Our survey firm maps building sites and quarries with its own fleet of drones. The crews work alone and far from a workshop. We need a small camera quadcopter that flies a planned route, photographs the ground or a wall face, and is ready again within minutes. Crews carry it fully assembled on a van shelf, set it down on spoil and stubble, and change its battery many times a day. Our own mechanics repair it, so damage at one corner must not condemn the rest.

We take 100 a year. The camera is one we already own: a lens-style unit with a 65 mm barrel, 58 mm long, 68.4 x 65.1 mm over its zoom lever and tripod foot, with a 1/4-20 UNC socket. Our chargers are for 22.2 V packs.

The maker is a general workshop that cuts, bends, machines, forms, prints and paints, and assembles electronics. It has outside suppliers for moulding, casting and composites, but no extraction for composite dust.

| Need | Target or limit |
|---|---|
| Payload | 0.2 kg, the camera |
| Flight time | 15 min |
| Supply, power in hover | 22.2 V, 450 W |
| Take-off mass | 3.5 kg at most |
| Full thrust over weight, for gusts | 1.7 at least |
| Camera tilt | straight down to level, within 2 s |
| Pictures in hover | no blur at 1/500 s |
| Size, ready to fly | 750 x 750 mm, 450 mm high |
| Room under camera when standing, at any tilt | 35 mm |
| Landing | 1 m/s on all feet, no damage |
| Standing on a slope | 25° |
| Battery change | no tools, 1 min |
| Motor stop | works with the processor hung |
| Weather | dry, 0 to 40 °C |
| Cost to build, without camera | €1,800, tooling spread over 200 aircraft |

## Design

**What the flight and the landing ask**

I design for 3.0 kg, a weight of 29 N. Each rotor must give 15 N at full thrust, which makes 60 N, twice the weight. For the landing at 1 m/s I take 175 N on each foot. That stops 3 kg, or 1.5 J, in about 4 mm of springy give (2 x 1.5 J / 700 N). The deceleration is 700 / 3 = 233 m/s², and it loads everything on board.

**1. Propellers between the van shelf and the flight time**

Hover power falls as the propellers grow. Fifteen-inch propellers measure 381 mm, so even touching they need 762 mm across, which is over the limit. Nine-inch ones need 280 / 229 = 1.22 times the power of eleven-inch ones. That is about 550 W, and the pack would be flat in 14 minutes.

I choose 11 x 5 inch propellers with the motors 257.5 mm from the centre. Neighbouring axes are 364 mm apart, the discs clear each other by 84 mm, and the aircraft is 644 mm square. It fits the shelf unfolded, so the arms need no hinges, with their play and wear.

| | Needed | Given |
|---|---|---|
| Rotor, hover | 0.13 N m at 5,900 rpm | 0.20 N m continuous |
| Rotor, full thrust | 0.27 N m at 8,400 rpm | 0.28 N m at 14 A |
| Camera tilt, full thrust | 0.24 N m at most | 0.27 N m rated |

The motors are bought 3510 outrunners that drive the propellers directly.

**2. Arms tuned between two vibrations**

The rotors shake the arms at 98 to 140 Hz, and the two blades at 197 to 280 Hz. A carbon tube of 22 x 18 mm first bends at about 170 Hz, an estimate to be tested. With a 1 mm wall it would fall to about 170 x √(3,645 / 6,346) = 129 Hz, inside the rotors' range.

Strength is not the limit. The landing gives 175 N x 205 mm at the outer clamp's face, over a section modulus of 577 mm³, or 62 MPa. The tubes come cut and drilled from their supplier, because the shop cannot extract the dust.

**3. A root that lets one arm be changed**

Two plates hold each arm between them in two split clamps, 30 mm apart. A one-piece machined hub would be stiff, but damage at one corner would scrap it all. Here, with dome and belly off and the arm's leads unplugged, four M3 bolts release one arm. The computer covers one bolt of each rear arm, so there it comes off first. A slot in its inner end stops on a 3 mm dowel, which sets both reach and roll. The 0.05 mm of play over a 22 mm tube keeps the motor upright within about 0.15°.

The plates are laser-cut 7075-T6, 1.5 mm thick. Carbon laminate would save about 70 g on the pair, some 2% of the aircraft, but would have to be bought finished. The cost aim decides for aluminium. Clamps and leg brackets are milled from 6061-T6; the motor mounts are turned, then milled.

**4. Legs at the arm ends**

Skids under the belly could stand about 192 mm apart. With the centre of mass near arm height, 252 mm, they tip at atan(96 / 252) = 21°. That misses the slope target. Feet just outside the motors stand 409 mm apart and tip at about 39°. They also leave the space under the belly to the camera.

A leg is carbon tube of 8 x 6 mm. The landing bends it at its socket with 175 N x 41 mm over 34 mm³, about 210 MPa in the plain tube. The cross screw's hole, 7 mm inside the socket, is not in this sum.

**5. A camera that hangs soft and tilts on its own bearings**

The tilt axis lies in front of the camera, 133 mm over the ground. Camera and holder weigh about 0.25 kg, 43 mm off the axis when looking down. Part of the way up, the lever grows to 47 mm at most. At full thrust that asks 0.25 x 20 m/s² x 0.047 = 0.24 N m.

The servo gives torque only; a dowel and a shoulder screw carry the holder. A sprung saver gives way at 0.6 N m, before the 0.8 N m servo stalls. For landing the camera is turned level, where its weight holds it on a rest.

The 0.35 kg mount hangs on four silicone balls of 1.4 N/mm, which gives 20 Hz. At the 98 Hz of hover about 1 / ((98 / 20)² − 1) = 4% of the shake comes through. The landing would stretch the balls by 15 mm, so two guard pins catch the mount after 4 mm.

**6. A lid that opens for the battery**

The pack is 148 mm long and 50 mm high, and its upper ends would pierce an egg-shaped cover, so the dome has a hood at nose and tail. Behind each hood a catch stands on the battery deck, and its push button fills an opening in the hood. The satellite and compass puck stands on the dome, away from the motor currents. Spring contacts join it as the dome latches, so its lead need not be unplugged. A post stops the dome from latching the wrong way round. The blue battery plug outside is the isolator.

Dome and shell are vacuum formed in ABS and painted. Two large injection moulds at, say, €40,000 together would add €200 to each of the first 200 aircraft. The belly has damper wells, a camera shroud and a tail box that a formed sheet cannot give, so it is printed in ASA. Lugs, battery stops and controller cradles are printed too.

**7. Current, leads and the stop**

One six-cell pack of 5.8 Ah feeds a power board with a fuse for each 30 A speed controller. The controllers sit on the arms' flanks, mostly under the blades, which cool them. Leads run outside the tubes, where a mechanic can see and change them. Grommets line the plate windows, and a tie relieves the supply lead.

Motor pulses pass gates that open only while the receiver's own stop output is high and a latching arming button is shut. The processor has no say in this.

**Making**

- Laser-cut: plates, deck, hanger, carrier, catch leaves.
- Machined: clamps, motor mounts, brackets, hubs, spikes, mast cap.
- Formed: dome, shell. Printed: belly, yoke, camera holder, feet, lugs, battery stops, cradles.
- Bought: tubes, propellers, motors, controllers, servo, radios, computer, battery.

**Assembly and service**

1. Build each arm with motor, leg, controller and lights.
2. Hang the camera mount on the open belly and fit the radios.
3. Bolt the clamps loosely to the lower plate, then add power board, upper plate and dowels.
4. Push the arms home on their dowels, tighten, and add nuts and deck posts.
5. Add computer, flight controller and battery deck.
6. Screw on the lugs loosely, bond the shell to them, tighten their screws and add the catch buttons. Plug in the belly's leads and screw it on.
7. Strap in the battery, latch the dome, and fit the propellers last.

A leg and its bracket are changed as one.

**Check against the brief**

- Payload: met, the 0.2 kg camera on its own thread.
- Flight time: to be tested. 450 W for 15 min takes 112 of the pack's 129 Wh, a thin reserve, and the flight controller already lands at 21 V.
- Supply: met, 22.2 V. Hover power: to be tested, estimated at 22.2 V x 20 A = 444 W. That is hover at 5,900 rpm, where the propeller's 16 N at 8,400 rpm falls to 7.9 N, so four lift 3.2 kg. Only 6 W are in hand; if the test shows more than 450 W, weight must come off.
- Mass: 3.0 kg is the design figure. Estimated part weights add up to nearer 3.2 kg, still inside 3.5 kg; to be weighed.
- Thrust over weight: 2.0, or 1.9 at 3.2 kg; met by calculation, to be tested.
- Tilt: met, 90° in 1.5 s at 60°/s.
- Blur: to be tested. Only tilt is driven; nothing corrects roll. If roll blurs the pictures, the mount needs a second driven axis.
- Size: met, 644 x 644 x 405 mm.
- Room under camera: met on firm ground, 46 mm at its lowest, when the lens cage swings past about 55°. Spikes sunk 6.5 mm to their collars leave just under 40 mm. Legs 5 mm shorter would leave just under 35 mm there, a miss on spoil. Whether the collars stop the feet in loose spoil is to be tested.
- Landing: not shown yet. The arm's 62 MPa is low, but the leg's drilled section must be worked out against the supplier's strength, then tested on four feet. On one foot the leg could see four times as much and may break.
- Slope: met, about 39°.
- Battery change: no tools, met; the minute is to be tested.
- Motor stop: met in the circuit's logic, since the gates need no processor; to be tested with it hung.
- Weather: met for dry use, but not fit for rain, since dome and belly have open vents; temperature to be tested.
- Cost: not costed yet; parts, work and tooling must be added up against €1,800 before release. Formed covers, aluminium plates and bought drives serve it.

Two more points stay open. Motor torque at full thrust has only about 4% in hand, on estimated figures; if a rotor misses its 15 N on the bench, a stronger motor is needed. A small steel pin sits under the compass; it is fixed to the puck, so calibration must remove its effect.

design.py (build123d, millimetres) builds the pieces and their assembly, and ends with product, the parts list, where each made piece names the folder of its shop programs. Its other words: bodies: what moves as one, the first standing still; joins: how the copies of a body hold; joints: a tree, each at 0 in the pose drawn; stops: copies that meet at the end of a range; cables: drawn only; order: each copy with the way it comes from, and how far; show: about six seconds of the product at work; limbs: a latch, tab or flap that bends as part of its piece; yearly: how many are made in a year; spec: the ratings, loads, sizes and flows of such a product; drives: what moves each axis; tools: tool points with their payload; balances: it walks, flies, swims or balances. Part 1 of 3:

FILE: design.py
"""Survey quadcopter with a tilting lens-style camera. Z is up, the nose points to -Y, the arms lie on the diagonals."""

import math
from functools import cache

from build123d import *


# Aircraft
ARM_Z = 252  # arm axes over the ground
MOTOR_R = 257.5  # motor axes from the centre
ARM_ANGLES = (-45, 45, 135, 225)  # front left, rear left, rear right, front right
ARM_SIDES = (1, -1, 1, -1)  # the flank of each arm that carries its speed controller
BLADE_ANGLES = (-60, 76, 124, 40)
VOLTS, PEAK_AMPS = 22.2, 14  # the battery, and each motor at full thrust
SERVO_VOLTS, SERVO_AMPS = 7.4, 1.5  # the tilt servo, when its saver gives way
M3_CLEAR = 3.3
INSERT_D, INSERT_L = 4, 4  # M3 heat-set insert
TAP_PILOT, WIDE_PILOT = 1.8, 2.3  # for thread-forming screws of 2.2 and 2.9 mm
DRILL_POINT = 118

# Covers, about the centre of the body
BODY_Y = 4
BODY_A, BODY_B, BODY_C = 96, 115, 107  # half width, half length, crown over the arm axes
WALL = 1.6
SPLIT = 57  # joint between black shell and red dome
SEAM, PAINT_ROOM = 0.4, 0.1  # gap between shell and belly, and for the paint under the dome's rim
LIP_T, LIP_H, LIP_PLAY = 1.3, 3, 0.7  # locating lips
ARM_HOLE = 25
LEAD_NOTCH_W, LEAD_NOTCH_L = 12, 16.5
HOOD_W, HOOD_Y, HOOD_TOP, HOOD_R, HOOD_BLEND, DRAFT = 52, 89, 93, 3, 2, 2  # width and half length are taken at the sill of the catch
BEZEL_W, BEZEL_H, BEZEL_R, BEZEL_T = 37, 22, 9, 1.5
LATCH_W, LATCH_H, LATCH_R, LATCH_Z, SILL_R = 23, 18, 5, 67, 2.5  # opening for the catch button
VENT_L, VENT_W, VENT_Y = 24, 4, 50
PLUG_SLOT_W, PLUG_SLOT_L, PLUG_SLOT_Y = 24, 11, 76  # the battery's plug passes here
INLET_D, INLET_X, INLET_Z = 11, 36, 70  # the aircraft's supply lead passes here
INLET_SLIT = 4  # lets the lead's two cores out as the dome is lifted
LUG_X, LUG_W, LUG_T, LUG_H, LUG_FINGER, GLUE = 64.5, 60, 3, 16, 7, 0.1
BELLY_ROWS = ((-49, 68.5), (-37, 76.5), (-27, 83), (-16, 90), (-8, 94), (-SEAM, BODY_A))  # height, half width
BELLY_Z, FLOOR_T = BELLY_ROWS[0][0], 2
POST_BOSS = 4.9  # bosses under the frame's posts; the screws draw the belly up by its last tenth
BOX_Z = -47  # underside of the tail box and the side blister
TAIL_W, TAIL_Y, TAIL_TOP = 56, 117, -5
BLISTER_X, BLISTER_Y, BLISTER_TOP = -86, (-26, 40), -10
NICHE_X, NICHE_Y, NICHE_TOP = 60, (-46, -16), -24
CHIN_W, CHIN_Y, CHIN_H = 52, (-73, -59), 7
EYE_AT, EYE_DIP, EYE_D, EYE_THROAT, EYE_DEPTH, EYE_SCREWS = (0, -92.5, -36), 25, 22, 15, 16, 24
SMA_HOLE = 6.5  # SMA bulkhead
PADDLE_AT, WHIP_AT = (-76, 28, BOX_Z), (71, -28, NICHE_TOP)
STUB_AT, STUB_WAY, STUB_LEAD_D, STUB_IN = (-77.5, -56, -18), (-46, -35, -22), 3, 5
FLOOR_VENTS, FLOOR_VENT_PITCH = 5, 8  # under the computer
ARMING_AT, ARMING_D, ARMING_PITCH, ARMING_THREAD, ARMING_DEPTH = (13, 101, BOX_Z), 12, 0.75, 12, 18  # the arming button, M12 x 0.75, under the tail box
ARMING_HEAD, ARMING_HEAD_H, ARMING_KNOB, ARMING_TRAVEL, ARMING_TABS, ARMING_L = 14, 1.5, 9, 1.5, 5, 23

# Centre frame
PLATE_T, PLATE_R, PLATE_END = 1.5, 87, 40  # thickness, reach along an arm, width there
PLATE_EYE = 30
WINDOW_R, WINDOW_L, WINDOW_W, WINDOW_CORNER = 50, 24, 22, 4
GROMMET_T, GROMMET_LIP = 0.8, 2
RELIEF_AT, RELIEF_HOLES = (21, 57.5), 11  # a tie through the upper plate takes the pull on the supply lead
SUPPLY_D = 3.6  # 12 AWG, thin wall
CLAMP_W, CLAMP_T, CLAMP_H, CLAMP_GAP, CLAMP_BOLTS, CLAMP_CORNER = 36, 8, 12.5, 0.3, 29, 1
CLAMP_R = (50, 80)
PIN_R, PIN_D, PIN_HOLE, PIN_SLOT = 44, 3, 2.98, 3.05  # a dowel through both plates; the arm's slotted end stops on it, which sets reach and roll
PLATE_LOW, PLATE_HIGH = ARM_Z - CLAMP_H - PLATE_T, ARM_Z + CLAMP_H  # undersides of the two plates
FRAME_TOP = PLATE_HIGH + PLATE_T
EDGE_X, EDGE_Y = 69, 20  # spacers between the plates, about the centre of the body
BELLY_HOLES = (108, 40)  # the belly's screws stand clear of the camera mount
BOARD_HOLES = 45  # M3 on a 45 mm square
COMPUTER_HOLES = (49, 58)
BOARD_T, BOARD_HOLE = 1.6, 3.2
POWER_W, POWER_DIAGONAL = 72, 80
CONTROL_W, CONTROL_CORNER = 56, 4
OUTLET_Y, LIGHT_SOCKET = 8, (13, 21)  # the power board's outlets for controllers and light strips
POWER_SOCKETS = {"flight": (-8, -32.5), "computer": (7, -32), "servo": (-9.5, -30.7)}
CONTROL_SOCKETS = {"controller 1": (25, -14.6), "receiver": (25, -6.2), "puck": (25, 4.7), "controller 2": (25, 14.4), "controller 3": (-25, 14), "trigger": (-25, 5),
                   "debug": (-25, -5), "controller 4": (-25, -14), "power": (-8, -25), "computer": (8, -25), "modem": (-7, 25), "arming": (7, 25)}
BOARD_SPACER, DECK_POST, BELLY_POST, KEY_POST = 8, 20, 30, 40
# Flight controller and steel carrier, 58 g, ride on four hollow balls of 0.6 N/mm: 32 Hz, against rotors at 95 to 140 Hz
CARRIER_T, CARRIER_SPACER = 1.5, 3
BOARD_BALL_D, BOARD_BALL_H, BOARD_BALL_NECK, BOARD_BALL_R = 9, 6, 5, 22
DECK_Z = FRAME_TOP + DECK_POST
DECK_TOP = DECK_Z + PLATE_T
DECK_L, DECK_END, DECK_EAR, DECK_WINDOW = 170, 24, 12, (22, 26)
PAD_T, PAD_L, PAD_W = 1.5, 140, 38
BATTERY = (42, 148, 50)
STRAP_W, STRAP_T, STRAP_Y = 16, 1.2, 22
BAY_L, BAY_W = 152, 45  # between the stops and between their guides: room for a pack that is 2 mm over size, or swollen
STOP_H, STOP_BASE, STOP_KNEE = 36, 6, 12
GUIDE_L, GUIDE_H, GUIDE_T, BAY_LEAD_IN = 10, 14, 2, (1.2, 3)

# Dome catches
LEAF_W, LEAF_T, LEAF_R, LEAF_Y, LEAF_FOOT, LEAF_H = 18, 0.4, 2, 85, 10.5, 46
LEAF_SCREWS, LEAF_SCREW_Y = 10, BAY_L / 2 + STOP_BASE / 2
LEAF_SLOT = (4.4, 2.4)  # the button is set up or down by 1 mm to suit the dome's sill
BUTTON_T, BUTTON_PLAY, BUTTON_SLOPE = 6, 0.6, (4, 7)  # the slope is so deep and so high
CATCH_SWING = 9  # degrees, or 6 mm at the button; the leaf then meets the battery stop, at half its yield
BUTTON_Z = ARM_Z + LATCH_Z + LATCH_H / 2

# Mast
MAST_X, MAST_Y, MAST_D, MAST_WALL, MAST_L = 43, 1, 6, 1, 63
MAST_SEAT, MAST_BOSS, MAST_PAD = 75, 12, (20, 84, 2.5)  # the mast's end over the arm axes, boss and pad of its foot
PAD_X, PAD_SCREWS, PAD_SCREW_HOLE = 40, 72, 2.4  # two painted screws through the dome hold the pad
PUCK_LEAD, PUCK_SLOT = 9, (10.5, 5.5)  # the slot behind the mast passes a six-way JST GH plug, 8.8 x 4.2
MAST_PIN_D, MAST_PIN_L, MAST_PIN_IN, MAST_TIE = 2, 10, 4, 34  # a pin near each end of the mast sets the compass's heading
# Spring contacts join the puck to the aircraft as the dome is latched; their pads of 3 mm take up the dome's play
CONTACT_W, CONTACT_L, CONTACT_H, CONTACTS, CONTACT_PITCH, CONTACT_PIN = 8, 28, 4.5, 6, 4, 2.5
CONTACT_Z, TRAY_WALL, TRAY_DEPTH, TRAY_H, POST_LEGS, POST_LEG_D = 66, 1.7, 2, 5, 16, 7
CAP_D, CAP_T, CAP_NECK, CAP_L, CAP_SCREWS = 26, 2, 10, 10, 18
PUCK_D, PUCK_H, PUCK_SEAM = 66, 13, 4.5
MAST_Z = ARM_Z + MAST_SEAT
PUCK_Z = MAST_Z + MAST_L + CAP_T

# Arms; X runs out along the arm
# With a wall of 2 mm an arm first bends at about 170 Hz: above the rotors' 95 to 140 Hz, and below the blades' 190 to 280
TUBE_D, TUBE_WALL, TUBE_IN, TUBE_OUT, TUBE_HOLE = 22, 2, 41, 237, 3.1
TUBE_CHAMFER = 0.5
PLUG_D = TUBE_D - 2 * TUBE_WALL - 0.1  # the tube's bore is rolled on a ground mandrel
PLUG_L, PLUG_BORE, COLLAR_L = 24, 8, 4
SEAT_W, SEAT_T, SEAT_L, SEAT_EYE = 25, 4, 34, 10  # the motor's seat
MOTOR_X = MOTOR_R - TUBE_OUT
BRACKET_SCREWS = (-15, -6)
BRACKET_X, BRACKET_W, BRACKET_Z, BRACKET_CORNER = (-20, 18), 13, (-21, -2), 3
SADDLE_END = COLLAR_L + 0.2
LEG_D, LEG_WALL, LEG_L, LEG_SPLAY, LEG_HOLE = 8, 1, 239, 8.3, M3_CLEAR
LEG_X, LEG_Z, LEG_OVER = 10.7, -14, 9  # where the cross screw meets the leg's axis, and the leg's length above it
LEG_VENT, LEG_LEAD_IN, LEG_KEY = 5, 0.6, (2, 3.5)  # the hole over the socket's shoulder, the sockets' chamfer, and the foot's key
SPIKE_R, SPIKE_TIP, SPIKE_TIP_L, SPIKE_COLLAR, SPIKE_COLLAR_T, SPIKE_D, SPIKE_L = 289.5, 2.5, 6.5, 7, 1.5, 4, 45
SPIKE_THREAD = 21
FOOT_Z, FOOT_H, FOOT_W = SPIKE_TIP_L + SPIKE_COLLAR_T, 18.5, 12
FOOT_SIDE = ((0, 0), (-14, 0), (-20.5, 7), (-20.5, 13), (-15, 15.5), (0, 15.5))
FOOT_SCREW, FOOT_SLIT = (-17, 9.5), 1.2
ESC_R, ESC_L, ESC_W, ESC_T, ESC_LIFT = 107, 38, 22, 8, 12  # the controller is turned up round the tube by ESC_LIFT degrees
CRADLE_Y, CRADLE_BACK, CRADLE_WALL, CRADLE_HOOD, CRADLE_END = 7.5, 12.5, 1.3, 12, 2.5
PHASE_PITCH, PHASE_D = 7, 2.2
STRIP_R, STRIP_L, STRIP_W, STRIP_T, TAPE_T = 107, 98, 8, 1, 0.6
LAMPS, LAMP_PITCH = 6, 12
TIE_W, TIE_T, TIE_R = 2.5, 1, (118, 194)

# Motor, a bought 3510 outrunner
MOTOR_D, BASE_T, BASE_CHAMFER = 42, 4.5, 1.5
MOTOR_HOLES = [(d / 2 * math.cos(math.radians(a)), d / 2 * math.sin(math.radians(a))) for d, a in ((25, 45), (19, 135), (25, 225), (19, 315))]  # M3 pairs 19 and 25 apart
BASE_SLOT_R, BASE_SLOT_L, BASE_SLOT_W, LEAD_SLOT_W, LEAD_SLOT_R = 14.5, 11, 5, 8, 13
NECK_SHOULDER, NECK_TOP = 14, 21
STATOR_D, STATOR_BORE, STATOR_Z, STATOR_H, TEETH, TOOTH_W = 35, 12, 11, 10, 12, 3
RING_Z, RING_BORE = 5.5, 40
MAGNETS, MAGNET_Z, MAGNET_H, MAGNET_GAP, AIR_GAP = 14, 10, 12, 2, 0.3
BELL_Z, BELL_SEAT, BELL_RIM, BELL_TOP, BELL_FLAT, BELL_BOSS = 24, 26, 27, 29.5, 34, 8
SPOKES, SPOKE_W, SPOKE_R, SPOKE_CORNER = 6, 3.5, (10.5, 19.4), 1.7  # the vents reach over the bell's shoulder
SHAFT_D, SHAFT_Z, SHAFT_L, SHAFT_PLAY, CLIP_D, CLIP_T = 4, -2.5, 44, 0.1, 7, 1
HUB_D, HUB_H, HUB_BORE, HUB_SCREWS = 20, 8, 4.03, 12  # two M3 screws 12 apart
LEAD_IN = 0.3

# Propeller, a bought 11 x 5 inch one: 16 N and 0.27 N m at 8,400 rpm, and the aircraft hovers at 5,900
PROP_HUB_H, PROP_BORE, PROP_CAP_T = 4.5, 4.01, 1.5  # the bore is 4 H7, on the motor's ground shaft
BLADE = (  # radius, leading edge ahead of the centre line, chord, thickness, camber in per cent, angle
    (7, 6.5, 13, 3.6, 0, 0),
    (11, 6.8, 13.6, 3.4, 0, 3),
    (18, 8, 17, 3.2, 2, 14),
    (28, 10.5, 25, 3, 4, 22),
    (45, 13, 32, 2.8, 5, 21.5),
    (70, 12.5, 32, 2.4, 5, 16),
    (100, 10, 27, 1.9, 5, 11.5),
    (122, 7, 20, 1.4, 5, 9.5),
    (134, 4, 13, 1, 4, 8.5),
    (140, 1, 6, 0.7, 3, 8),
)
BLADE_Z, TRAILING_EDGE = PROP_HUB_H / 2, 0.3  # height of the leading edge, thickness of the trailing one

# Camera mount
DAMPERS = [(x, y) for x in (-30, 30) for y in (-28, 14)]
BALL_D, BALL_H, BALL_NECK = 13, 10, 7  # the mount, 0.35 kg, hangs on four hollow balls of 1.4 N/mm: 20 Hz
GUARDS, GUARD_L, GUARD_HOLE, GUARD_WASHER = [(x, -7) for x in (-27, 27)], 10, 8.6, (11, 3.7, 0.8)  # two pins stand free in the belly's floor, and catch the mount after 4 mm
HANGER_Z, HANGER_T, HANGER_R = 196.5, 2.5, 2.5  # underside of its top plate, sheet, inside bend radius
HANGER_W, HANGER_Y, HANGER_CORNER, HANGER_WINDOW = 74, (-35, 21), 4, (36, 30)
HANGER_FACE = -42  # front face of the hanging plate
HANGER_SIDE = ((28, 189), (10.5, 170), (10.5, 142.5))  # half width, height
HANGER_HOLES = ((5, 181), (M3_CLEAR, 169), (5, 154))  # diameter, height: lightening, screw, peg
TILT_Y, TILT_Z, TILT_RANGE = -43, 133, 90
KNUCKLE_W, KNUCKLE_R, YOKE_FRONT, YOKE_TOP, TONGUE_T, TONGUE_TOP = 20, 6.5, -12, 9, 5.5, 42
EAR_IN, EAR_T, PIVOT_D, PIVOT_L, PIVOT_PLAY = 10.4, 5.3, 4, 6, 0.1  # the idle ear, on a shoulder screw
DRIVE_X, DRIVE_BEARING, EAR_HEX, HEX_L, EAR_GAP = 2.4, 3, 8, 3.5, 0.4  # the driven ear runs on a dowel of its own, so that the servo gives torque only
TRUNNION_L, TRUNNION_HOLE, SAVER_D, SAVER_L, REST_H = 8, 3.97, 12.5, 5.5, 4
SERVO_X = 29.5  # underside of the servo's ears
SERVO_L, SERVO_W, SERVO_AXIS, SERVO_UP, SERVO_DOWN, SERVO_COLLAR = 29, 13, 7.5, 11.5, 15.5, 2.8
SERVO_EARS, SERVO_EAR_T, SERVO_HOLES, SPLINE_D, SPLINE_L = 39, 2, 34, 6, 3.5
BOX_X, BOX_Y, BOX_H, BOX_WALL, LID_T = (23.5, 36, 45.5), (YOKE_FRONT, 8.4, 30), (-18, -14.5, 26, 28.5), 1.6, 1.5
BOX_CORNER, LID_BOSS, LID_SCREWS = 1, 6, ((13, 22), (26, -14))
CAMERA_Y = 43  # optical axis behind the tilt axis
CAMERA_W, CAMERA_H = 68.4, 65.1
CAMERA_D, CAMERA_L, CAMERA_Z, TRIPOD_Z = 65, 58, -10, 20  # heights from the tilt axis
TRIPOD_R = CAMERA_H - CAMERA_D / 2
HOLDER_PLAY, HOLDER_WALL, HOLDER_TOP, HOLDER_FLOOR, HOLDER_LEAD_IN = 0.5, 2.2, 7, 2, 1
CAGE_D, CAGE_WALL, CAGE_L, CAGE_BARS, CAGE_BAR_W, CAGE_RIM, CAGE_TURN = 56, 3, 38, 4, 9, 3.5, 15
SPINE_W, SPINE_T = 20, 3
CHEEK_X, LINK = 35.5, (6, 22, 22)

LOW = (Align.CENTER, Align.CENTER, Align.MIN)
HIGH = (Align.CENTER, Align.CENTER, Align.MAX)
OVER = Rot(180, 0, 0)


def facing(point, way):
    """A place whose Z points along way."""
    return Plane(origin=point, z_dir=way).location


def block(x, y, z, radius=0):
    """A box between two values on each axis, its edges rounded if asked."""
    with BuildPart() as box:
        with Locations((sum(x) / 2, sum(y) / 2, sum(z) / 2)):
            Box(abs(x[1] - x[0]), abs(y[1] - y[0]), abs(z[1] - z[0]))
        if radius:
            fillet(box.edges(), radius)
    return box.part


def turned(profile):
    """A solid of revolution about Z from (radius, height) corners."""
    with BuildPart() as body:
        with BuildSketch(Plane.XZ):
            with BuildLine():
                Polyline(*profile, close=True)
            make_face()
        revolve(axis=Axis.Z)
    return body.part


def on_arm(k, r, across=0):
    """X and Y of a point r out along arm k."""
    a = math.radians(ARM_ANGLES[k])
    return r * math.cos(a) - across * math.sin(a), r * math.sin(a) + across * math.cos(a)


def corners(w, l):
    return [(x * w / 2, y * l / 2) for x in (1, -1) for y in (1, -1)]


def on_dome(x, y):
    """A place on the dome's outside, its Z square to it."""
    z = BODY_C * math.sqrt(1 - (x / BODY_A) ** 2 - (y / BODY_B) ** 2)
    return facing((x, y, z), (x / BODY_A ** 2, y / BODY_B ** 2, z / BODY_C ** 2))


def point_depth(d):
    """How far a drill's point runs ahead over d of its diameter."""
    return d / 2 / math.tan(math.radians(DRILL_POINT / 2))


# Two bolts from below pass through the lower plate and a clamp's seat, and draw its tapped upper half down on the tube.
# Their ends stand up through the upper plate, which a lock nut, or a post of the deck, holds to that half
CLAMP_POINTS = [on_arm(k, r, s * CLAMP_BOLTS / 2) for k in range(4) for r in CLAMP_R for s in (1, -1)]
DECK_BOLTS = [on_arm(k, CLAMP_R[0], -side * CLAMP_BOLTS / 2) for k, side in enumerate(ARM_SIDES)]
NUT_BOLTS = [point for point in CLAMP_POINTS if point not in DECK_BOLTS]
ARM_PINS = [on_arm(k, PIN_R) for k in range(4)]
BELLY_POSTS = corners(*BELLY_HOLES)
EDGE_POSTS = [(x, y + BODY_Y) for x, y in corners(2 * EDGE_X, 2 * EDGE_Y)]
BOARD_BALLS = [(BOARD_BALL_R, 0), (0, BOARD_BALL_R), (-BOARD_BALL_R, 0), (0, -BOARD_BALL_R)]
DOME_SCREWS = [on_dome(PAD_X, MAST_Y + s * PAD_SCREWS / 2) for s in (1, -1)]
RELIEF_POINTS = [(RELIEF_AT[0], RELIEF_AT[1] + s * RELIEF_HOLES / 2) for s in (1, -1)]
BOARD_POSTS = corners(BOARD_HOLES, BOARD_HOLES)
COMPUTER_POSTS = corners(*COMPUTER_HOLES)
HOOD_FACE = Pos(0, HOOD_Y, LATCH_Z) * Rot(90 + DRAFT, 0, 0) * Rot(0, 180, 0)  # Z out of the tail hood, Y up
EYE_WAY = Vector(0, -math.cos(math.radians(EYE_DIP)), -math.sin(math.radians(EYE_DIP)))
EYE_PLANE = Plane(origin=Vector(EYE_AT) - EYE_WAY * EYE_DEPTH, x_dir=(1, 0, 0), z_dir=EYE_WAY)  # the vision camera's seat
LEG_WAY = Vector(-math.sin(math.radians(LEG_SPLAY)), 0, math.cos(math.radians(LEG_SPLAY)))  # up the leg
LEG_END = Vector(TUBE_OUT + LEG_X, 0, ARM_Z + LEG_Z) - LEG_WAY * (LEG_L - LEG_OVER)


# ---------------------------------------------------------------- covers


@cache
def egg(inset, poles_up):
    """The body's ellipsoid, inset all round; its poles lie outside the piece that is cut from it."""
    with BuildPart() as body:
        Sphere(100, rotation=(0, 0, 0) if poles_up else (0, 90, 0))
        scale(by=tuple((half - inset) / 100 for half in (BODY_A, BODY_B, BODY_C)))
    return body.part


def band(outer, inner, z0, z1):
    """A level slice of the wall between two insets of the ellipsoid."""
    with BuildPart() as ring:
        add(egg(outer, True))
        add(egg(inner, True), mode=Mode.SUBTRACT)
        add(block((-200, 200), (-200, 200), (z0, z1)), mode=Mode.INTERSECT)
    return ring.part


def lead_notch(side):
    with BuildSketch() as face:
        with Locations(Rot(0, 0, 90 - side * (90 - ESC_LIFT)) * Pos(LEAD_NOTCH_L / 2, 0)):
            SlotCenterToCenter(LEAD_NOTCH_L, LEAD_NOTCH_W)
    return face.sketch


def arm_opening(side):
    """The way of an arm, of its controller's leads on one side, and of its light strip's lead below."""
    with BuildSketch() as face:
        Circle(ARM_HOLE / 2)
        with Locations((0, -ARM_HOLE / 2)):
            Circle(2.5)
        add(lead_notch(side))
    return face.sketch


def arm_openings():
    with BuildPart() as ways:
        for k, side in enumerate(ARM_SIDES):
            x, y = on_arm(k, CLAMP_R[1])
            extrude(Plane(origin=(x, y - BODY_Y, 0), x_dir=(*on_arm(k, 0, 1), 0), z_dir=(*on_arm(k, 1), 0)) * arm_opening(side), amount=40, dir=(*on_arm(k, 1), 0))
    return ways.part


def arch(width, height, radius, sill=0):
    """An opening with round shoulders, standing on Y = 0."""
    with BuildSketch() as face:
        Rectangle(width, height, align=(Align.CENTER, Align.MIN))
        fillet(face.vertices().group_by(Axis.Y)[-1], radius)
        if sill:
            fillet(face.vertices().group_by(Axis.Y)[0], sill)
    return face.sketch


@cache
def dome_body(inset):
    """The ellipsoid with the two hoods, which lean in by the forming tool's draft."""
    with BuildPart() as hoods:
        for z in (0, HOOD_TOP - inset):
            lean = inset + (z - LATCH_Z) * math.tan(math.radians(DRAFT))
            with BuildSketch(Plane.XY.offset(z)):
                Rectangle(HOOD_W - 2 * lean, 2 * (HOOD_Y - lean))
        loft()
        fillet(hoods.edges(), HOOD_R - inset)
    with BuildPart() as body:
        add(egg(inset, False))
        add(hoods.part)
        split(bisect_by=Plane.XY.offset(SPLIT - 6))
        crown = body.faces().sort_by(SortBy.AREA).filter_by(GeomType.PLANE, reverse=True)[-1]
        fillet([edge for wire in crown.inner_wires() for edge in wire.edges()], HOOD_BLEND + inset)
    return body.part


def dome_slots():
    """A vent behind each hood, and the way of the battery's plug."""
    with BuildSketch() as face:
        with Locations((0, VENT_Y), (0, -VENT_Y)):
            SlotOverall(VENT_L, VENT_W)
        with Locations((0, PLUG_SLOT_Y)):
            RectangleRounded(PLUG_SLOT_W, PLUG_SLOT_L, 3)
    return face.sketch


def puck_slot():
    with BuildSketch() as face:
        with Locations((MAST_X, MAST_Y + PUCK_LEAD)):
            RectangleRounded(*PUCK_SLOT, 2.2)
    return face.sketch


MAST_HOLE = MAST_D + 0.6


@cache
def make_dome():
    with BuildPart() as dome:
        add(dome_body(0))
        add(dome_body(WALL), mode=Mode.SUBTRACT)
        split(bisect_by=Plane.XY.offset(SPLIT))
        extrude(Plane.XY.offset(HOOD_TOP - 6) * dome_slots(), amount=20, mode=Mode.SUBTRACT)
        extrude(Plane.XY.offset(MAST_SEAT) * puck_slot(), amount=30, mode=Mode.SUBTRACT)
        with Locations((MAST_X, MAST_Y, BODY_C)):
            Hole(MAST_HOLE / 2, 20)
        with Locations(*DOME_SCREWS):
            Cylinder(PAD_SCREW_HOLE / 2, 4 * WALL, mode=Mode.SUBTRACT)
        for way in (1, -1):
            with BuildSketch(Plane(origin=(0, way * (HOOD_Y - 6), LATCH_Z), x_dir=(-way, 0, 0), z_dir=(0, way, 0))):
                add(arch(LATCH_W, LATCH_H, LATCH_R, SILL_R))
            extrude(amount=15, mode=Mode.SUBTRACT)
        with Locations(facing((INLET_X, BODY_B / 2, INLET_Z), (0, 1, 0))):
            Cylinder(INLET_D / 2, BODY_B / 2, align=LOW, mode=Mode.SUBTRACT)
        add(block((INLET_X - INLET_SLIT / 2, INLET_X + INLET_SLIT / 2), (BODY_B / 2, BODY_B), (SPLIT, INLET_Z)), mode=Mode.SUBTRACT)
    return dome.part


@cache
def shell_body(inset):
    """The ellipsoid, with a joggle on which the dome sits."""
    with BuildPart() as body:
        add(egg(inset, True))
        split(bisect_by=Plane.XY.offset(SPLIT - PAINT_ROOM - inset), keep=Keep.BOTTOM)
        add(egg(inset + WALL + LIP_PLAY, True))
    return body.part


@cache
def make_shell():
    with BuildPart() as shell:
        add(shell_body(0))
        add(shell_body(WALL), mode=Mode.SUBTRACT)
        add(block((-200, 200), (-200, 200), (0, SPLIT + LIP_H)), mode=Mode.INTERSECT)
        add(arm_openings(), mode=Mode.SUBTRACT)
    return shell.part


@cache
def make_lug():
    """Screwed to the upper plate; the shell is lowered into the glue until its joggle rests on the two fingers"""
    z = FRAME_TOP - ARM_Z
    with BuildPart() as lug:
        add(band(WALL + GLUE, WALL + GLUE + LUG_T, z, SPLIT - PAINT_ROOM - WALL))
        add(block((0, BODY_A), (LUG_FINGER - LUG_W / 2, LUG_W / 2 - LUG_FINGER), (z + LUG_H, SPLIT)), mode=Mode.SUBTRACT)
        with BuildPart(mode=Mode.PRIVATE) as plate:
            add(egg(WALL + LUG_T / 2, True))
            add(block((-200, 200), (-200, 200), (z, z + LUG_T)), mode=Mode.INTERSECT)
        add(plate.part)
        add(block((LUG_X, BODY_A), (-LUG_W / 2, LUG_W / 2), (0, SPLIT)), mode=Mode.INTERSECT)
        with Locations((EDGE_X, EDGE_Y, z + LUG_T), (EDGE_X, -EDGE_Y, z + LUG_T)):
            Hole(M3_CLEAR / 2 + 0.1, LUG_T)
    return lug.part


def oval(half_width, inset=0):
    """A level section of the belly."""
    with BuildSketch() as face:
        Ellipse(half_width - inset, half_width * BODY_B / BODY_A - inset)
    return face.sketch


def bowl(inset):
    with BuildPart() as body:
        loft([Plane.XY.offset(z) * oval(half, inset) for z, half in BELLY_ROWS])
    return body.part


@cache
def make_belly():
    floor, w = BELLY_Z + FLOOR_T, WALL
    well_top = HANGER_Z + HANGER_T + BALL_H - ARM_Z
    dampers = [(x, y - BODY_Y) for x, y in DAMPERS]
    posts = [(x, y - BODY_Y) for x, y in BELLY_POSTS]
    lip_in = WALL + LIP_PLAY + LIP_T
    with BuildPart() as room:
        add(bowl(1.2 * w))  # level inset of the slanting wall
        add(block((-200, 200), (-200, 200), (floor, -LIP_H)), mode=Mode.INTERSECT)
        add(block((w - TAIL_W / 2, TAIL_W / 2 - w), (70, TAIL_Y - w), (BOX_Z + FLOOR_T, TAIL_TOP - FLOOR_T)))
        add(block((BLISTER_X + w, -56), (BLISTER_Y[0] + w, BLISTER_Y[1] - w), (BOX_Z + FLOOR_T, BLISTER_TOP - FLOOR_T)))
        add(block((NICHE_X - w, BODY_A), (NICHE_Y[0] - w, NICHE_Y[1] + w), (BELLY_Z, NICHE_TOP + FLOOR_T)), mode=Mode.SUBTRACT)
        with Locations(EYE_PLANE):  # shroud of the vision camera
            Cylinder(EYE_D / 2 + w, 2 * EYE_DEPTH, align=LOW, mode=Mode.SUBTRACT)
            Box(EYE_SCREWS + 6, 7, 2 * EYE_DEPTH, align=LOW, mode=Mode.SUBTRACT)
        with Locations(*[(*at, BELLY_Z) for at in dampers]):
            Cylinder(BALL_D / 2 + 2 + w, well_top + FLOOR_T - BELLY_Z, align=LOW, mode=Mode.SUBTRACT)
        with Locations(*[(*at, BELLY_Z) for at in posts]):
            Cylinder(4.5, POST_BOSS, align=LOW, mode=Mode.SUBTRACT)
        with Locations(facing(STUB_AT, STUB_WAY)):
            Cylinder(4, 2 * STUB_IN, mode=Mode.SUBTRACT)
    with BuildPart() as belly:
        add(bowl(0))
        add(block((-TAIL_W / 2, TAIL_W / 2), (60, TAIL_Y), (BOX_Z, TAIL_TOP), 1.5))
        add(block((BLISTER_X, -50), BLISTER_Y, (BOX_Z, BLISTER_TOP), 1.5))
        add(block((-CHIN_W / 2, CHIN_W / 2), CHIN_Y, (BELLY_Z - CHIN_H, floor), 1.5))
        with BuildSketch(Plane.XY.offset(-1)):  # the lip stands inside the shell
            add(oval(BODY_A, WALL + LIP_PLAY))
        extrude(amount=1 + LIP_H)
        add(room.part, mode=Mode.SUBTRACT)
        with BuildSketch(Plane.XY.offset(-LIP_H - 0.5)):
            add(oval(BODY_A, lip_in))
        extrude(amount=3 * LIP_H, mode=Mode.SUBTRACT)
        add(block((NICHE_X, BODY_A), NICHE_Y, (BELLY_Z - 1, NICHE_TOP)), mode=Mode.SUBTRACT)
        with Locations(EYE_PLANE):
            add(turned([(0, -1), (EYE_THROAT / 2, -1), (EYE_THROAT / 2, 7), (EYE_D / 2, 12), (EYE_D / 2, 30), (0, 30)]), mode=Mode.SUBTRACT)
            with GridLocations(EYE_SCREWS, 0, 2, 1):
                Cylinder(TAP_PILOT / 2, 6.5, align=LOW, mode=Mode.SUBTRACT)
        with Locations(*[(*at, well_top) for at in dampers]):
            Cylinder(BALL_D / 2 + 2, BALL_H, align=HIGH, mode=Mode.SUBTRACT)
            Cylinder(BALL_NECK / 2, BALL_H, mode=Mode.SUBTRACT)
        with Locations(*[(x, y - BODY_Y, floor) for x, y in GUARDS]):
            Hole(GUARD_HOLE / 2, FLOOR_T)
        with Locations(ARMING_AT):
            Cylinder(ARMING_D / 2 + 0.15, 3 * FLOOR_T, mode=Mode.SUBTRACT)
        with Locations(*[(*at, floor) for at in posts]):
            Cylinder(M3_CLEAR / 2 + 0.1, 12, mode=Mode.SUBTRACT)
        with Locations(PADDLE_AT, WHIP_AT):
            Cylinder(SMA_HOLE / 2, 6, mode=Mode.SUBTRACT)
        with Locations(facing(STUB_AT, STUB_WAY)):
            Cylinder(STUB_LEAD_D / 2 + 0.15, 20, mode=Mode.SUBTRACT)
        with BuildSketch(Plane.XY.offset(BELLY_Z)):
            with Locations((0, 36)), GridLocations(FLOOR_VENT_PITCH, 0, FLOOR_VENTS, 1):
                SlotOverall(26, 3, rotation=90)
            with Locations((0, -10)):  # way of the camera mount's leads
                SlotOverall(24, 10)
        extrude(amount=FLOOR_T, mode=Mode.SUBTRACT)
        add(arm_openings(), mode=Mode.SUBTRACT)
    return belly.part


@cache
def make_bezel():
    with BuildPart() as bezel:
        with BuildSketch():
            add(arch(BEZEL_W, BEZEL_H, BEZEL_R))
            add(arch(LATCH_W, LATCH_H, LATCH_R), mode=Mode.SUBTRACT)
        extrude(amount=BEZEL_T)
    return bezel.part


@cache
def make_button():
    """Its underside hooks over the sill of the dome's opening; its sloping top leads the dome's rim past it."""
    top, (deep, high) = LATCH_H / 2 - BUTTON_PLAY, BUTTON_SLOPE
    with BuildPart() as button:
        with BuildSketch():
            with Locations((0, BUTTON_PLAY - LATCH_H / 2)):
                add(arch(LATCH_W - 2 * BUTTON_PLAY, LATCH_H - 2 * BUTTON_PLAY, LATCH_R - BUTTON_PLAY, SILL_R))
        extrude(amount=BUTTON_T)
        chamfer(button.faces().sort_by(Axis.Z)[-1].edges(), 0.8)
        with BuildSketch(Plane.YZ):
            Polygon((top, BUTTON_T - deep), (top, BUTTON_T), (top - high, BUTTON_T), align=None)
        extrude(amount=LATCH_W / 2, both=True, mode=Mode.SUBTRACT)
        with GridLocations(LEAF_SCREWS, 0, 2, 1):
            Cylinder(TAP_PILOT / 2, BUTTON_T - 0.7, align=LOW, mode=Mode.SUBTRACT)
    return button.part


@cache
def make_leaf():
    """The catch's spring: its foot lies on Z = 0, its outer face on Y = 0."""
    with BuildPart() as leaf:
        with BuildSketch(Plane.YZ):
            with BuildSketch(mode=Mode.PRIVATE) as outer:
                Rectangle(LEAF_FOOT, LEAF_H, align=(Align.MAX, Align.MIN))
                fillet(outer.vertices().group_by(Axis.Y)[0].sort_by(Axis.X)[-1], LEAF_R + LEAF_T)
            with BuildSketch(mode=Mode.PRIVATE) as inner:
                with Locations((-LEAF_T, LEAF_T)):
                    Rectangle(LEAF_FOOT, LEAF_H, align=(Align.MAX, Align.MIN))
                fillet(inner.vertices().group_by(Axis.Y)[0].sort_by(Axis.X)[-1], LEAF_R)
            add(outer.sketch)
            add(inner.sketch, mode=Mode.SUBTRACT)
        extrude(amount=LEAF_W / 2, both=True)
        with Locations((0, LEAF_SCREW_Y - LEAF_Y, 0)), GridLocations(LEAF_SCREWS, 0, 2, 1):
            Cylinder(M3_CLEAR / 2, 2, mode=Mode.SUBTRACT)
        with BuildSketch(Plane.XZ):
            with Locations((0, BUTTON_Z - DECK_TOP)), GridLocations(LEAF_SCREWS, 0, 2, 1):
                SlotOverall(*LEAF_SLOT, rotation=90)
        extrude(amount=LEAF_T, mode=Mode.SUBTRACT)
    return leaf.part


# ---------------------------------------------------------------- mast


def tray():
    """Locates one half of the dome's contacts; the half's back lies on Z = 0, and the socket at its end stays free."""
    w, l = CONTACT_W / 2 + 0.2, CONTACT_L / 2 + 0.2
    with BuildPart() as seat:
        add(block((-w - TRAY_WALL, w + TRAY_WALL), (-l - TRAY_WALL, l), (TRAY_DEPTH - TRAY_H, TRAY_DEPTH)))
        add(block((-w, w), (-l, l), (0, TRAY_DEPTH)), mode=Mode.SUBTRACT)
    return seat.part


PAD_HALF = Pos(MAST_X, MAST_Y, CONTACT_Z + CONTACT_H) * Rot(0, 180, 0)  # about the centre of the body
PIN_HALF = Pos(MAST_X, MAST_Y, CONTACT_Z - CONTACT_PIN - CONTACT_H)
POST_SCREWS = [(MAST_X, MAST_Y + s * POST_LEGS / 2) for s in (1, -1)]
KEY_AT = (-MAST_X, -MAST_Y)  # a dome that is turned round lands on a post here, 9 mm short of its catches


@cache
def make_mast_foot():
    """Its pad is bonded and screwed under the dome; below the mast it carries the contact pads"""
    w, l, t = MAST_PAD
    with BuildPart() as foot:
        with BuildSketch(Plane.XY.offset(MAST_SEAT)):
            with Locations((PAD_X + 1, MAST_Y)):
                SlotOverall(l, w, rotation=90)
        extrude(amount=30)
        add(egg(WALL + GLUE + t, False), mode=Mode.SUBTRACT)
        with Locations(*DOME_SCREWS):
            Cylinder(3, 8, align=HIGH)
        with Locations((MAST_X, MAST_Y, CONTACT_Z + CONTACT_H + 1)):
            Cylinder(MAST_BOSS / 2, 35, align=LOW)
        add(egg(WALL + GLUE, False), mode=Mode.INTERSECT)
        add(PAD_HALF * tray())
        with Locations((MAST_X, MAST_Y, MAST_SEAT)):
            Cylinder(MAST_D / 2 + GLUE, 30, align=LOW, mode=Mode.SUBTRACT)
        with Locations(facing((MAST_X, MAST_Y, MAST_SEAT + MAST_PIN_IN), (1, 0, 0))):
            Cylinder(MAST_PIN_D / 2, MAST_BOSS + 1, mode=Mode.SUBTRACT)
        with Locations(*DOME_SCREWS):
            Hole(TAP_PILOT / 2, 7.2)
        extrude(Plane.XY.offset(MAST_SEAT) * puck_slot(), amount=30, mode=Mode.SUBTRACT)
    return foot.part


@cache
def make_contact_post():
    """Stands on the deck beside the battery, and carries the spring contacts"""
    z = DECK_TOP - ARM_Z
    with BuildPart() as post:
        add(PIN_HALF * tray())
        with Locations(*[(*point, z) for point in POST_SCREWS]):
            Cylinder(POST_LEG_D / 2, PIN_HALF.position.Z - 1 - z, align=LOW)
            Cylinder(WIDE_PILOT / 2, 9, align=LOW, mode=Mode.SUBTRACT)
    return post.part


def tube(d, wall, length):
    with BuildPart() as piece:
        with BuildSketch():
            Circle(d / 2)
            Circle(d / 2 - wall, mode=Mode.SUBTRACT)
        extrude(amount=length)
    return piece.part


@cache
def make_mast():
    with BuildPart() as mast:
        add(tube(MAST_D, MAST_WALL, MAST_L))
        with Locations(*[facing((0, 0, z), (1, 0, 0)) for z in (MAST_PIN_IN, MAST_L - MAST_PIN_IN)]):
            Hole(MAST_PIN_D / 2)
    return mast.part


CAP_BORE = MAST_D + 2 * GLUE
CAP_PROFILE = [(0, 0), (CAP_D / 2, 0), (CAP_D / 2, -CAP_T), (CAP_NECK / 2, -CAP_T), (CAP_NECK / 2, LEAD_IN - CAP_L), (CAP_NECK / 2 - LEAD_IN, -CAP_L),
               (CAP_BORE / 2, -CAP_L), (CAP_BORE / 2, -CAP_T), (0, -CAP_T)]


@cache
def make_mast_cap():
    with BuildPart() as cap:
        add(turned(CAP_PROFILE))
        with GridLocations(0, CAP_SCREWS, 1, 2):
            Hole(M3_CLEAR / 2)
        with Locations(facing((0, 0, -CAP_T - MAST_PIN_IN), (1, 0, 0))):
            Hole(MAST_PIN_D / 2)
    return cap.part


# ---------------------------------------------------------------- centre frame


LOWER_HOLES = {M3_CLEAR: CLAMP_POINTS + EDGE_POSTS + BELLY_POSTS + BOARD_POSTS + COMPUTER_POSTS}
UPPER_HOLES = {M3_CLEAR: CLAMP_POINTS + EDGE_POSTS + RELIEF_POINTS, BOARD_BALL_NECK: BOARD_BALLS}


def plate_flat(holes):
    with BuildSketch() as face:
        Polygon(*[on_arm(k, PLATE_R, s * PLATE_END / 2) for k in range(4) for s in (-1, 1)], align=None)
        fillet(face.vertices(), 4)
        Circle(PLATE_EYE / 2, mode=Mode.SUBTRACT)
        with PolarLocations(WINDOW_R, 4):
            RectangleRounded(WINDOW_L, WINDOW_W, WINDOW_CORNER, mode=Mode.SUBTRACT)
        for d, points in holes.items():
            with Locations(*points):
                Circle(d / 2, mode=Mode.SUBTRACT)
    return face.sketch


def centre_plate(holes):
    with BuildPart() as plate:
        extrude(plate_flat(holes), amount=PLATE_T)
        with Locations(*ARM_PINS):
            Hole(PIN_HOLE / 2)
    return plate.part


@cache
def make_lower_plate():
    return centre_plate(LOWER_HOLES)


@cache
def make_upper_plate():
    return centre_plate(UPPER_HOLES)


def clamp_outline():
    with BuildSketch() as face:
        with Locations((0, CLAMP_GAP)):
            Rectangle(CLAMP_W, CLAMP_H - CLAMP_GAP, align=(Align.CENTER, Align.MIN))
        fillet(face.vertices(), CLAMP_CORNER)
        Circle(TUBE_D / 2, mode=Mode.SUBTRACT)
    return face.sketch


def clamp_half(hole):
    """Half a root clamp; the gap between two halves lets the bolts squeeze the tube."""
    with BuildPart() as clamp:
        extrude(clamp_outline(), amount=CLAMP_T / 2, both=True)
        with Locations(Plane.XZ), GridLocations(CLAMP_BOLTS, 0, 2, 1):
            Hole(hole / 2)
    return clamp.part


@cache
def make_clamp():
    return clamp_half(3)  # M3


@cache
def make_clamp_seat():
    return clamp_half(M3_CLEAR)


def carrier_flat():
    with BuildSketch() as face:
        RectangleRounded(CONTROL_W, CONTROL_W, CONTROL_CORNER)
        with Locations(*BOARD_BALLS):
            Circle(BOARD_BALL_NECK / 2, mode=Mode.SUBTRACT)
    return face.sketch


@cache
def make_carrier():
    """Stiffens the flight controller, and gives it the mass that its dampers need."""
    with BuildPart() as carrier:
        extrude(carrier_flat(), amount=CARRIER_T)
        with Locations(*BOARD_POSTS):
            Hole(1.5)  # M3
    return carrier.part


DECK_POSTS = [(x, y - BODY_Y) for x, y in DECK_BOLTS]


def deck_flat():
    w, l = BATTERY[0] / 2, BATTERY[1] / 2
    with BuildSketch() as face:
        half = [(DECK_END / 2, -DECK_L / 2), (w, -l), (w, l), (DECK_END / 2, DECK_L / 2)]
        Polygon(*half, *[(-x, -y) for x, y in half], align=None)
        for x, y in DECK_POSTS[:2]:
            with Locations((0, y)):
                Rectangle(2 * x + DECK_EAR, DECK_EAR)
        with Locations((0, MAST_Y)):  # ear of the contact post
            Rectangle(MAST_X + DECK_EAR / 2, POST_LEGS + POST_LEG_D + 1, align=(Align.MIN, Align.CENTER))
        with Locations((0, KEY_AT[1])):  # ear of the key post
            Rectangle(MAST_X + DECK_EAR / 2, DECK_EAR, align=(Align.MAX, Align.CENTER))
        fillet(face.vertices(), 2.5)
        with GridLocations(0, DECK_WINDOW[1] + 8, 1, 4):
            RectangleRounded(*DECK_WINDOW, WINDOW_CORNER, mode=Mode.SUBTRACT)
        with Locations(*DECK_POSTS, *corners(LEAF_SCREWS, 2 * LEAF_SCREW_Y), *POST_SCREWS, KEY_AT):
            Circle(M3_CLEAR / 2, mode=Mode.SUBTRACT)
    return face.sketch


@cache
def make_deck():
    with BuildPart() as deck:
        extrude(deck_flat(), amount=PLATE_T)
    return deck.part


@cache
def make_battery_stop():
    """Locates one end of the battery, clamps the foot of a catch's leaf, and ends the leaf's stroke."""
    y, x, (deep, high) = BAY_L / 2, BAY_W / 2, BAY_LEAD_IN
    rest = LEAF_Y - LEAF_T - (STOP_H - LEAF_R) * math.tan(math.radians(CATCH_SWING))
    with BuildPart() as stop:
        with BuildSketch(Plane.YZ):
            Polygon((y, 0), (y + STOP_BASE, 0), (y + STOP_BASE, STOP_KNEE), (rest, STOP_H), (y + deep, STOP_H), (y, STOP_H - high), align=None)
        extrude(amount=LEAF_W / 2, both=True)
        add(block((-x - GUIDE_T, x + GUIDE_T), (y, y + GUIDE_T), (0, GUIDE_H)))
        with BuildSketch(Plane.XZ.offset(-y)):
            Polygon((x, 0), (x + GUIDE_T, 0), (x + GUIDE_T, GUIDE_H), (x + deep, GUIDE_H), (x, GUIDE_H - high), align=None)
            mirror(about=Plane.YZ)
        extrude(amount=GUIDE_L, dir=(0, -1, 0))
        with Locations((0, LEAF_SCREW_Y, 0)), GridLocations(LEAF_SCREWS, 0, 2, 1):
            Cylinder(WIDE_PILOT / 2, 9, align=LOW, mode=Mode.SUBTRACT)
    return stop.part


@cache
def make_battery_pad():
    with BuildPart() as pad:
        with BuildSketch():
            RectangleRounded(PAD_W, PAD_L, WINDOW_CORNER)
        extrude(amount=PAD_T)
    return pad.part


POWER_EDGE = POWER_DIAGONAL * math.sqrt(2) - POWER_W
POWER_OUTLINE = [(x * a / 2, y * b / 2) for x, y, a, b in ((1, -1, POWER_W, POWER_EDGE), (1, 1, POWER_W, POWER_EDGE), (1, 1, POWER_EDGE, POWER_W), (-1, 1, POWER_EDGE, POWER_W),
                                                            (-1, 1, POWER_W, POWER_EDGE), (-1, -1, POWER_W, POWER_EDGE), (-1, -1, POWER_EDGE, POWER_W), (1, -1, POWER_EDGE, POWER_W))]


@cache
def make_power_board():
    with BuildPart() as board:
        with BuildSketch():
            Polygon(*POWER_OUTLINE, align=None)
        extrude(amount=BOARD_T)
        with Locations(*BOARD_POSTS):
            Hole(BOARD_HOLE / 2)
    return board.part


@cache
def make_flight_controller():
    with BuildPart() as board:
        with BuildSketch():
            RectangleRounded(CONTROL_W, CONTROL_W, CONTROL_CORNER)
        extrude(amount=BOARD_T)
        with Locations(*BOARD_POSTS):
            Hole(BOARD_HOLE / 2)
    return board.part


@cache
def make_light_strip():
    with BuildPart() as board:
        Box(STRIP_L, STRIP_W, STRIP_T, align=LOW)
    return board.part


# ---------------------------------------------------------------- arms and legs


@cache
def make_arm():
    """Its outer end lies at X = 0; the slot in its inner end and the two holes lie in one plane."""
    root = TUBE_IN - TUBE_OUT
    with BuildPart() as arm:
        with BuildSketch(Plane.YZ):
            Circle(TUBE_D / 2)
            Circle(TUBE_D / 2 - TUBE_WALL, mode=Mode.SUBTRACT)
        extrude(amount=root)
        chamfer(arm.faces().sort_by(Axis.X)[0].outer_wire().edges(), TUBE_CHAMFER)
        with Locations(*[(x, 0, 0) for x in BRACKET_SCREWS]):
            Cylinder(TUBE_HOLE / 2, TUBE_D, align=HIGH, mode=Mode.SUBTRACT)
        with BuildSketch():
            with Locations((root, 0)):
                SlotOverall(2 * (PIN_R - TUBE_IN) + PIN_D, PIN_SLOT)
                RegularPolygon(PIN_SLOT / 2 + 2 * TUBE_CHAMFER, 4)  # lead-in
        extrude(amount=TUBE_D, both=True, mode=Mode.SUBTRACT)
    return arm.part


def mount_section():
    """The collar, which widens to the motor's seat, seen along the arm."""
    side = [(TUBE_D / 2, 0), (SEAT_W / 2, TUBE_D / 2 - SEAT_T), (SEAT_W / 2, TUBE_D / 2)]
    with BuildSketch() as face:
        with BuildLine():
            Polyline(*side, *[(-y, z) for y, z in side[::-1]])
            ThreePointArc((-TUBE_D / 2, 0), (0, -TUBE_D / 2), side[0])
        make_face()
    return face.sketch


@cache
def make_motor_mount():
    with BuildPart() as mount:
        with BuildSketch(Plane.YZ):
            Circle(PLUG_D / 2)
        extrude(amount=-PLUG_L)
        chamfer(mount.faces().sort_by(Axis.X)[0].edges(), 0.5)
        extrude(Plane.YZ * mount_section(), amount=COLLAR_L, dir=(1, 0, 0))
        add(block((0, SEAT_L), (-SEAT_W / 2, SEAT_W / 2), (TUBE_D / 2 - SEAT_T, TUBE_D / 2)))
        with Locations(Plane.YZ):
            Hole(PLUG_BORE / 2)
        with Locations((MOTOR_X, 0, TUBE_D / 2)):
            Hole(SEAT_EYE / 2)
            with Locations(*MOTOR_HOLES):
                Hole(M3_CLEAR / 2)
        with Locations(*[(x, 0, 0) for x in BRACKET_SCREWS]):
            Cylinder(1.5, TUBE_D, align=HIGH, mode=Mode.SUBTRACT)  # M3
    return mount.part


def bracket_outline():
    with BuildSketch() as face:
        with Locations((sum(BRACKET_X) / 2, 0)):
            RectangleRounded(BRACKET_X[1] - BRACKET_X[0], BRACKET_W, BRACKET_CORNER)
    return face.sketch


LEG_SOCKET = LEG_D + 2 * GLUE
LEG_SCREW_L, LEG_THREAD_END = 16, -1
LEG_MOUTH = (BRACKET_Z[0] - LEG_Z) / LEG_WAY.Z  # the socket's mouth, up the leg from the cross screw


@cache
def make_leg_bracket():
    """The leg stops on the shoulder that the socket's drill leaves."""
    r, vent, shoulder = LEG_SOCKET / 2, LEG_VENT / 2, LEG_OVER + point_depth(LEG_SOCKET - LEG_VENT)
    with BuildPart() as bracket:
        extrude(Plane.XY.offset(BRACKET_Z[0]) * bracket_outline(), amount=BRACKET_Z[1] - BRACKET_Z[0])
        with BuildSketch(Plane.YZ.offset(SADDLE_END)):
            Circle(TUBE_D / 2)
        extrude(amount=-30, mode=Mode.SUBTRACT)
        with Locations(*[(x, 0, 0) for x in BRACKET_SCREWS]):
            Hole(M3_CLEAR / 2)
        with Locations(facing((LEG_X, 0, LEG_Z), LEG_WAY)):
            add(turned([(0, LEG_MOUTH - 1), (r + LEG_LEAD_IN + 1, LEG_MOUTH - 1), (r, LEG_MOUTH + LEG_LEAD_IN), (r, LEG_OVER), (vent, shoulder), (vent, 2 * LEG_OVER), (0, 2 * LEG_OVER)]),
                mode=Mode.SUBTRACT)
        with Locations(facing((BRACKET_X[1], 0, LEG_Z), (1, 0, 0))):
            Hole(M3_CLEAR / 2, BRACKET_X[1] - LEG_X)
            Hole(1.5, BRACKET_X[1] - LEG_THREAD_END)  # M3
    return bracket.part


LEG_CROSS = Vector(math.cos(math.radians(LEG_SPLAY)), 0, -math.sin(math.radians(LEG_SPLAY)))  # the level screw, seen from the leaning leg


@cache
def make_leg():
    with BuildPart() as leg:
        add(tube(LEG_D, LEG_WALL, LEG_L))
        with Locations(facing((0, 0, LEG_L - LEG_OVER), LEG_CROSS)):
            Hole(LEG_HOLE / 2)
        with BuildSketch(Plane.YZ):  # notch for the foot's key
            RectangleRounded(LEG_KEY[0] + 0.2, 2 * LEG_KEY[1] + 2, 1)
        extrude(amount=LEG_D, mode=Mode.SUBTRACT)
    return leg.part

@cache
def make_foot():
    """A key in the socket turns the spike outward."""
    socket = Pos(LEG_END - Vector(SPIKE_R, 0, FOOT_Z)) * Rot(0, -LEG_SPLAY, 0)
    r, mouth = LEG_D / 2 + 0.05, (FOOT_SIDE[-1][1] - socket.position.Z) / LEG_WAY.Z - LEG_LEAD_IN
    with BuildPart() as foot:
        with BuildSketch(Plane.XZ) as side:
            with BuildLine():
                Polyline(*FOOT_SIDE, close=True)
            make_face()
            fillet(side.vertices().filter_by(lambda v: v.X < -1), 2)
        extrude(amount=FOOT_W / 2, both=True)
        Cylinder(FOOT_W / 2, FOOT_H, align=LOW)
        Hole(SPIKE_D / 2 + 0.1)
        with Locations(socket):
            add(turned([(0, 0), (r, 0), (r, mouth - LEG_LEAD_IN), (r + LEG_LEAD_IN, mouth), (r + LEG_LEAD_IN, FOOT_H), (0, FOOT_H)]), mode=Mode.SUBTRACT)
            add(block((r - 2, r + 0.5), (-LEG_KEY[0] / 2, LEG_KEY[0] / 2), (-0.5, LEG_KEY[1])))
        add(block((-30, socket.position.X), (-FOOT_SLIT / 2, FOOT_SLIT / 2), (-1, FOOT_H)), mode=Mode.SUBTRACT)
        with Locations(Plane.XZ * Pos(*FOOT_SCREW)):
            Hole(1.4)
    return foot.part


SPIKE_PROFILE = [(0, 0), (SPIKE_TIP / 2 - 0.5, 0), (SPIKE_TIP / 2, 0.5), (SPIKE_TIP / 2, SPIKE_TIP_L), (SPIKE_COLLAR / 2, SPIKE_TIP_L), (SPIKE_COLLAR / 2, FOOT_Z),
                 (SPIKE_D / 2, FOOT_Z), (SPIKE_D / 2, SPIKE_L - 0.5), (SPIKE_D / 2 - 0.5, SPIKE_L), (0, SPIKE_L)]


@cache
def make_spike():
    return turned(SPIKE_PROFILE)


@cache
def make_cradle():
    """Lies on the tube's flank; the hood at its outer end holds the controller and combs the three phase leads."""
    half = ESC_W / 2 + 0.2
    with BuildPart() as cradle:
        add(block((0, ESC_L + CRADLE_END), (CRADLE_Y, CRADLE_BACK), (-half - CRADLE_WALL, half + CRADLE_WALL)))
        add(block((ESC_L - CRADLE_HOOD, ESC_L + CRADLE_END), (CRADLE_Y, CRADLE_BACK + ESC_T + 0.3 + CRADLE_WALL), (-half - CRADLE_WALL, half + CRADLE_WALL)))
        add(block((0, ESC_L), (CRADLE_BACK, CRADLE_BACK + ESC_T + 0.3), (-half, half)), mode=Mode.SUBTRACT)
        with Locations(Plane.YZ):
            Hole(TUBE_D / 2)
        for k in (-1, 0, 1):
            add(block((ESC_L, ESC_L + CRADLE_END), (CRADLE_BACK + 2, 30), (k * PHASE_PITCH - 1.6, k * PHASE_PITCH + 1.6)), mode=Mode.SUBTRACT)
    return cradle.part


# ---------------------------------------------------------------- motors and propellers

BASE_PROFILE = [(SHAFT_D / 2 + SHAFT_PLAY, 0), (MOTOR_D / 2 - BASE_CHAMFER, 0), (MOTOR_D / 2, BASE_CHAMFER), (MOTOR_D / 2, BASE_T), (NECK_SHOULDER / 2, BASE_T),
                (NECK_SHOULDER / 2, STATOR_Z), (STATOR_BORE / 2, STATOR_Z), (STATOR_BORE / 2, NECK_TOP), (SHAFT_D / 2 + SHAFT_PLAY, NECK_TOP)]


def base_slots():
    """Three cooling slots, and the notch for the leads toward the body."""
    with BuildSketch() as face:
        with PolarLocations(BASE_SLOT_R, 3, start_angle=-90, angular_range=270):
            SlotOverall(BASE_SLOT_L, BASE_SLOT_W, rotation=90)
        with Locations((-LEAD_SLOT_R - 6, 0)):
            SlotCenterToCenter(12 - LEAD_SLOT_W / 2, LEAD_SLOT_W)
    return face.sketch


@cache
def make_motor_base():
    with BuildPart() as base:
        add(turned(BASE_PROFILE))
        extrude(base_slots(), amount=BASE_T, mode=Mode.SUBTRACT)
        with Locations(*MOTOR_HOLES):
            Cylinder(1.5, BASE_T, align=LOW, mode=Mode.SUBTRACT)  # M3
    return base.part


BELL_PROFILE = [(SHAFT_D / 2, NECK_TOP + SHAFT_PLAY), (BELL_BOSS / 2, NECK_TOP + SHAFT_PLAY), (BELL_BOSS / 2, BELL_Z), (RING_BORE / 2, BELL_Z), (RING_BORE / 2, BELL_SEAT),
                (MOTOR_D / 2, BELL_SEAT), (MOTOR_D / 2, BELL_RIM), (BELL_FLAT / 2, BELL_TOP), (SHAFT_D / 2, BELL_TOP)]


def bell_windows():
    with BuildSketch() as face:
        Circle(SPOKE_R[1])
        Circle(SPOKE_R[0], mode=Mode.SUBTRACT)
        with PolarLocations(MOTOR_D / 4, SPOKES):
            Rectangle(MOTOR_D / 2, SPOKE_W, mode=Mode.SUBTRACT)
        fillet(face.vertices(), SPOKE_CORNER)
    return face.sketch


@cache
def make_bell():
    with BuildPart() as bell:
        add(turned(BELL_PROFILE))
        extrude(bell_windows(), amount=BELL_TOP, mode=Mode.SUBTRACT)
        with GridLocations(HUB_SCREWS, 0, 2, 1):
            Hole(1.5)  # M3
    return bell.part


@cache
def make_flux_ring():
    """The steel ring with its magnets."""
    with BuildPart() as ring:
        add(turned([(RING_BORE / 2, RING_Z), (MOTOR_D / 2 - LEAD_IN, RING_Z), (MOTOR_D / 2, RING_Z + LEAD_IN), (MOTOR_D / 2, BELL_SEAT), (RING_BORE / 2, BELL_SEAT)]))
        with BuildSketch(Plane.XY.offset(MAGNET_Z)):
            Circle(RING_BORE / 2)
            Circle(STATOR_D / 2 + AIR_GAP, mode=Mode.SUBTRACT)
            with PolarLocations(RING_BORE / 2, MAGNETS):
                Rectangle(RING_BORE - STATOR_D, MAGNET_GAP, mode=Mode.SUBTRACT)
        extrude(amount=MAGNET_H)
    return ring.part


@cache
def make_shaft():
    with BuildPart() as shaft:
        with Locations((0, 0, SHAFT_Z)):
            Cylinder(SHAFT_D / 2, SHAFT_L, align=LOW)
        chamfer(shaft.edges().filter_by(GeomType.CIRCLE), LEAD_IN)
        with Locations((0, 0, -SHAFT_PLAY)):
            Cylinder(CLIP_D / 2, CLIP_T, align=HIGH)
    return shaft.part


HUB_PROFILE = [(HUB_BORE / 2, 0), (HUB_D / 2 - LEAD_IN, 0), (HUB_D / 2, LEAD_IN), (HUB_D / 2, HUB_H - LEAD_IN), (HUB_D / 2 - LEAD_IN, HUB_H), (HUB_BORE / 2, HUB_H)]


@cache
def make_hub():
    with BuildPart() as hub:
        add(turned(HUB_PROFILE))
        with GridLocations(HUB_SCREWS, 0, 2, 1):
            Hole(M3_CLEAR / 2)
    return hub.part


@cache
def make_propeller_cap():
    with BuildPart() as cap:
        Cylinder(HUB_D / 2, PROP_CAP_T, align=LOW)
        with GridLocations(HUB_SCREWS, 0, 2, 1):
            Hole(M3_CLEAR / 2)
    return cap.part


def blade_section(row):
    """A cambered aerofoil with a round nose and a thin trailing edge."""
    r, ahead, chord, thick, camber, angle = row
    a = math.radians(angle)

    def point(t, side):
        half = (thick - TRAILING_EDGE / 2) * 1.3 * math.sqrt(t) * (1 - t) + TRAILING_EDGE / 2 * t
        along, up = t * chord, camber / 100 * chord * 4 * t * (1 - t) + side * half
        return ahead - along * math.cos(a) - up * math.sin(a), BLADE_Z - along * math.sin(a) + up * math.cos(a)

    stations = (0.02, 0.1, 0.3, 0.6, 1)
    outline = [*[point(t, 1) for t in stations[::-1]], point(0, 0), *[point(t, -1) for t in stations]]
    with BuildSketch(Plane.YZ.offset(r)) as face:
        with BuildLine():
            Spline(*outline)
            Line(outline[-1], outline[0])
        make_face()
    return face.sketch


@cache
def blade():
    with BuildPart() as body:
        loft([blade_section(row) for row in BLADE])
    return body.part


@cache
def make_propeller_ccw():
    with BuildPart() as propeller:
        Cylinder(HUB_D / 2, PROP_HUB_H, align=LOW)
        with PolarLocations(0, 2):
            add(blade())
        Hole(PROP_BORE / 2)
        with GridLocations(HUB_SCREWS, 0, 2, 1):
            Hole(M3_CLEAR / 2)
    return propeller.part
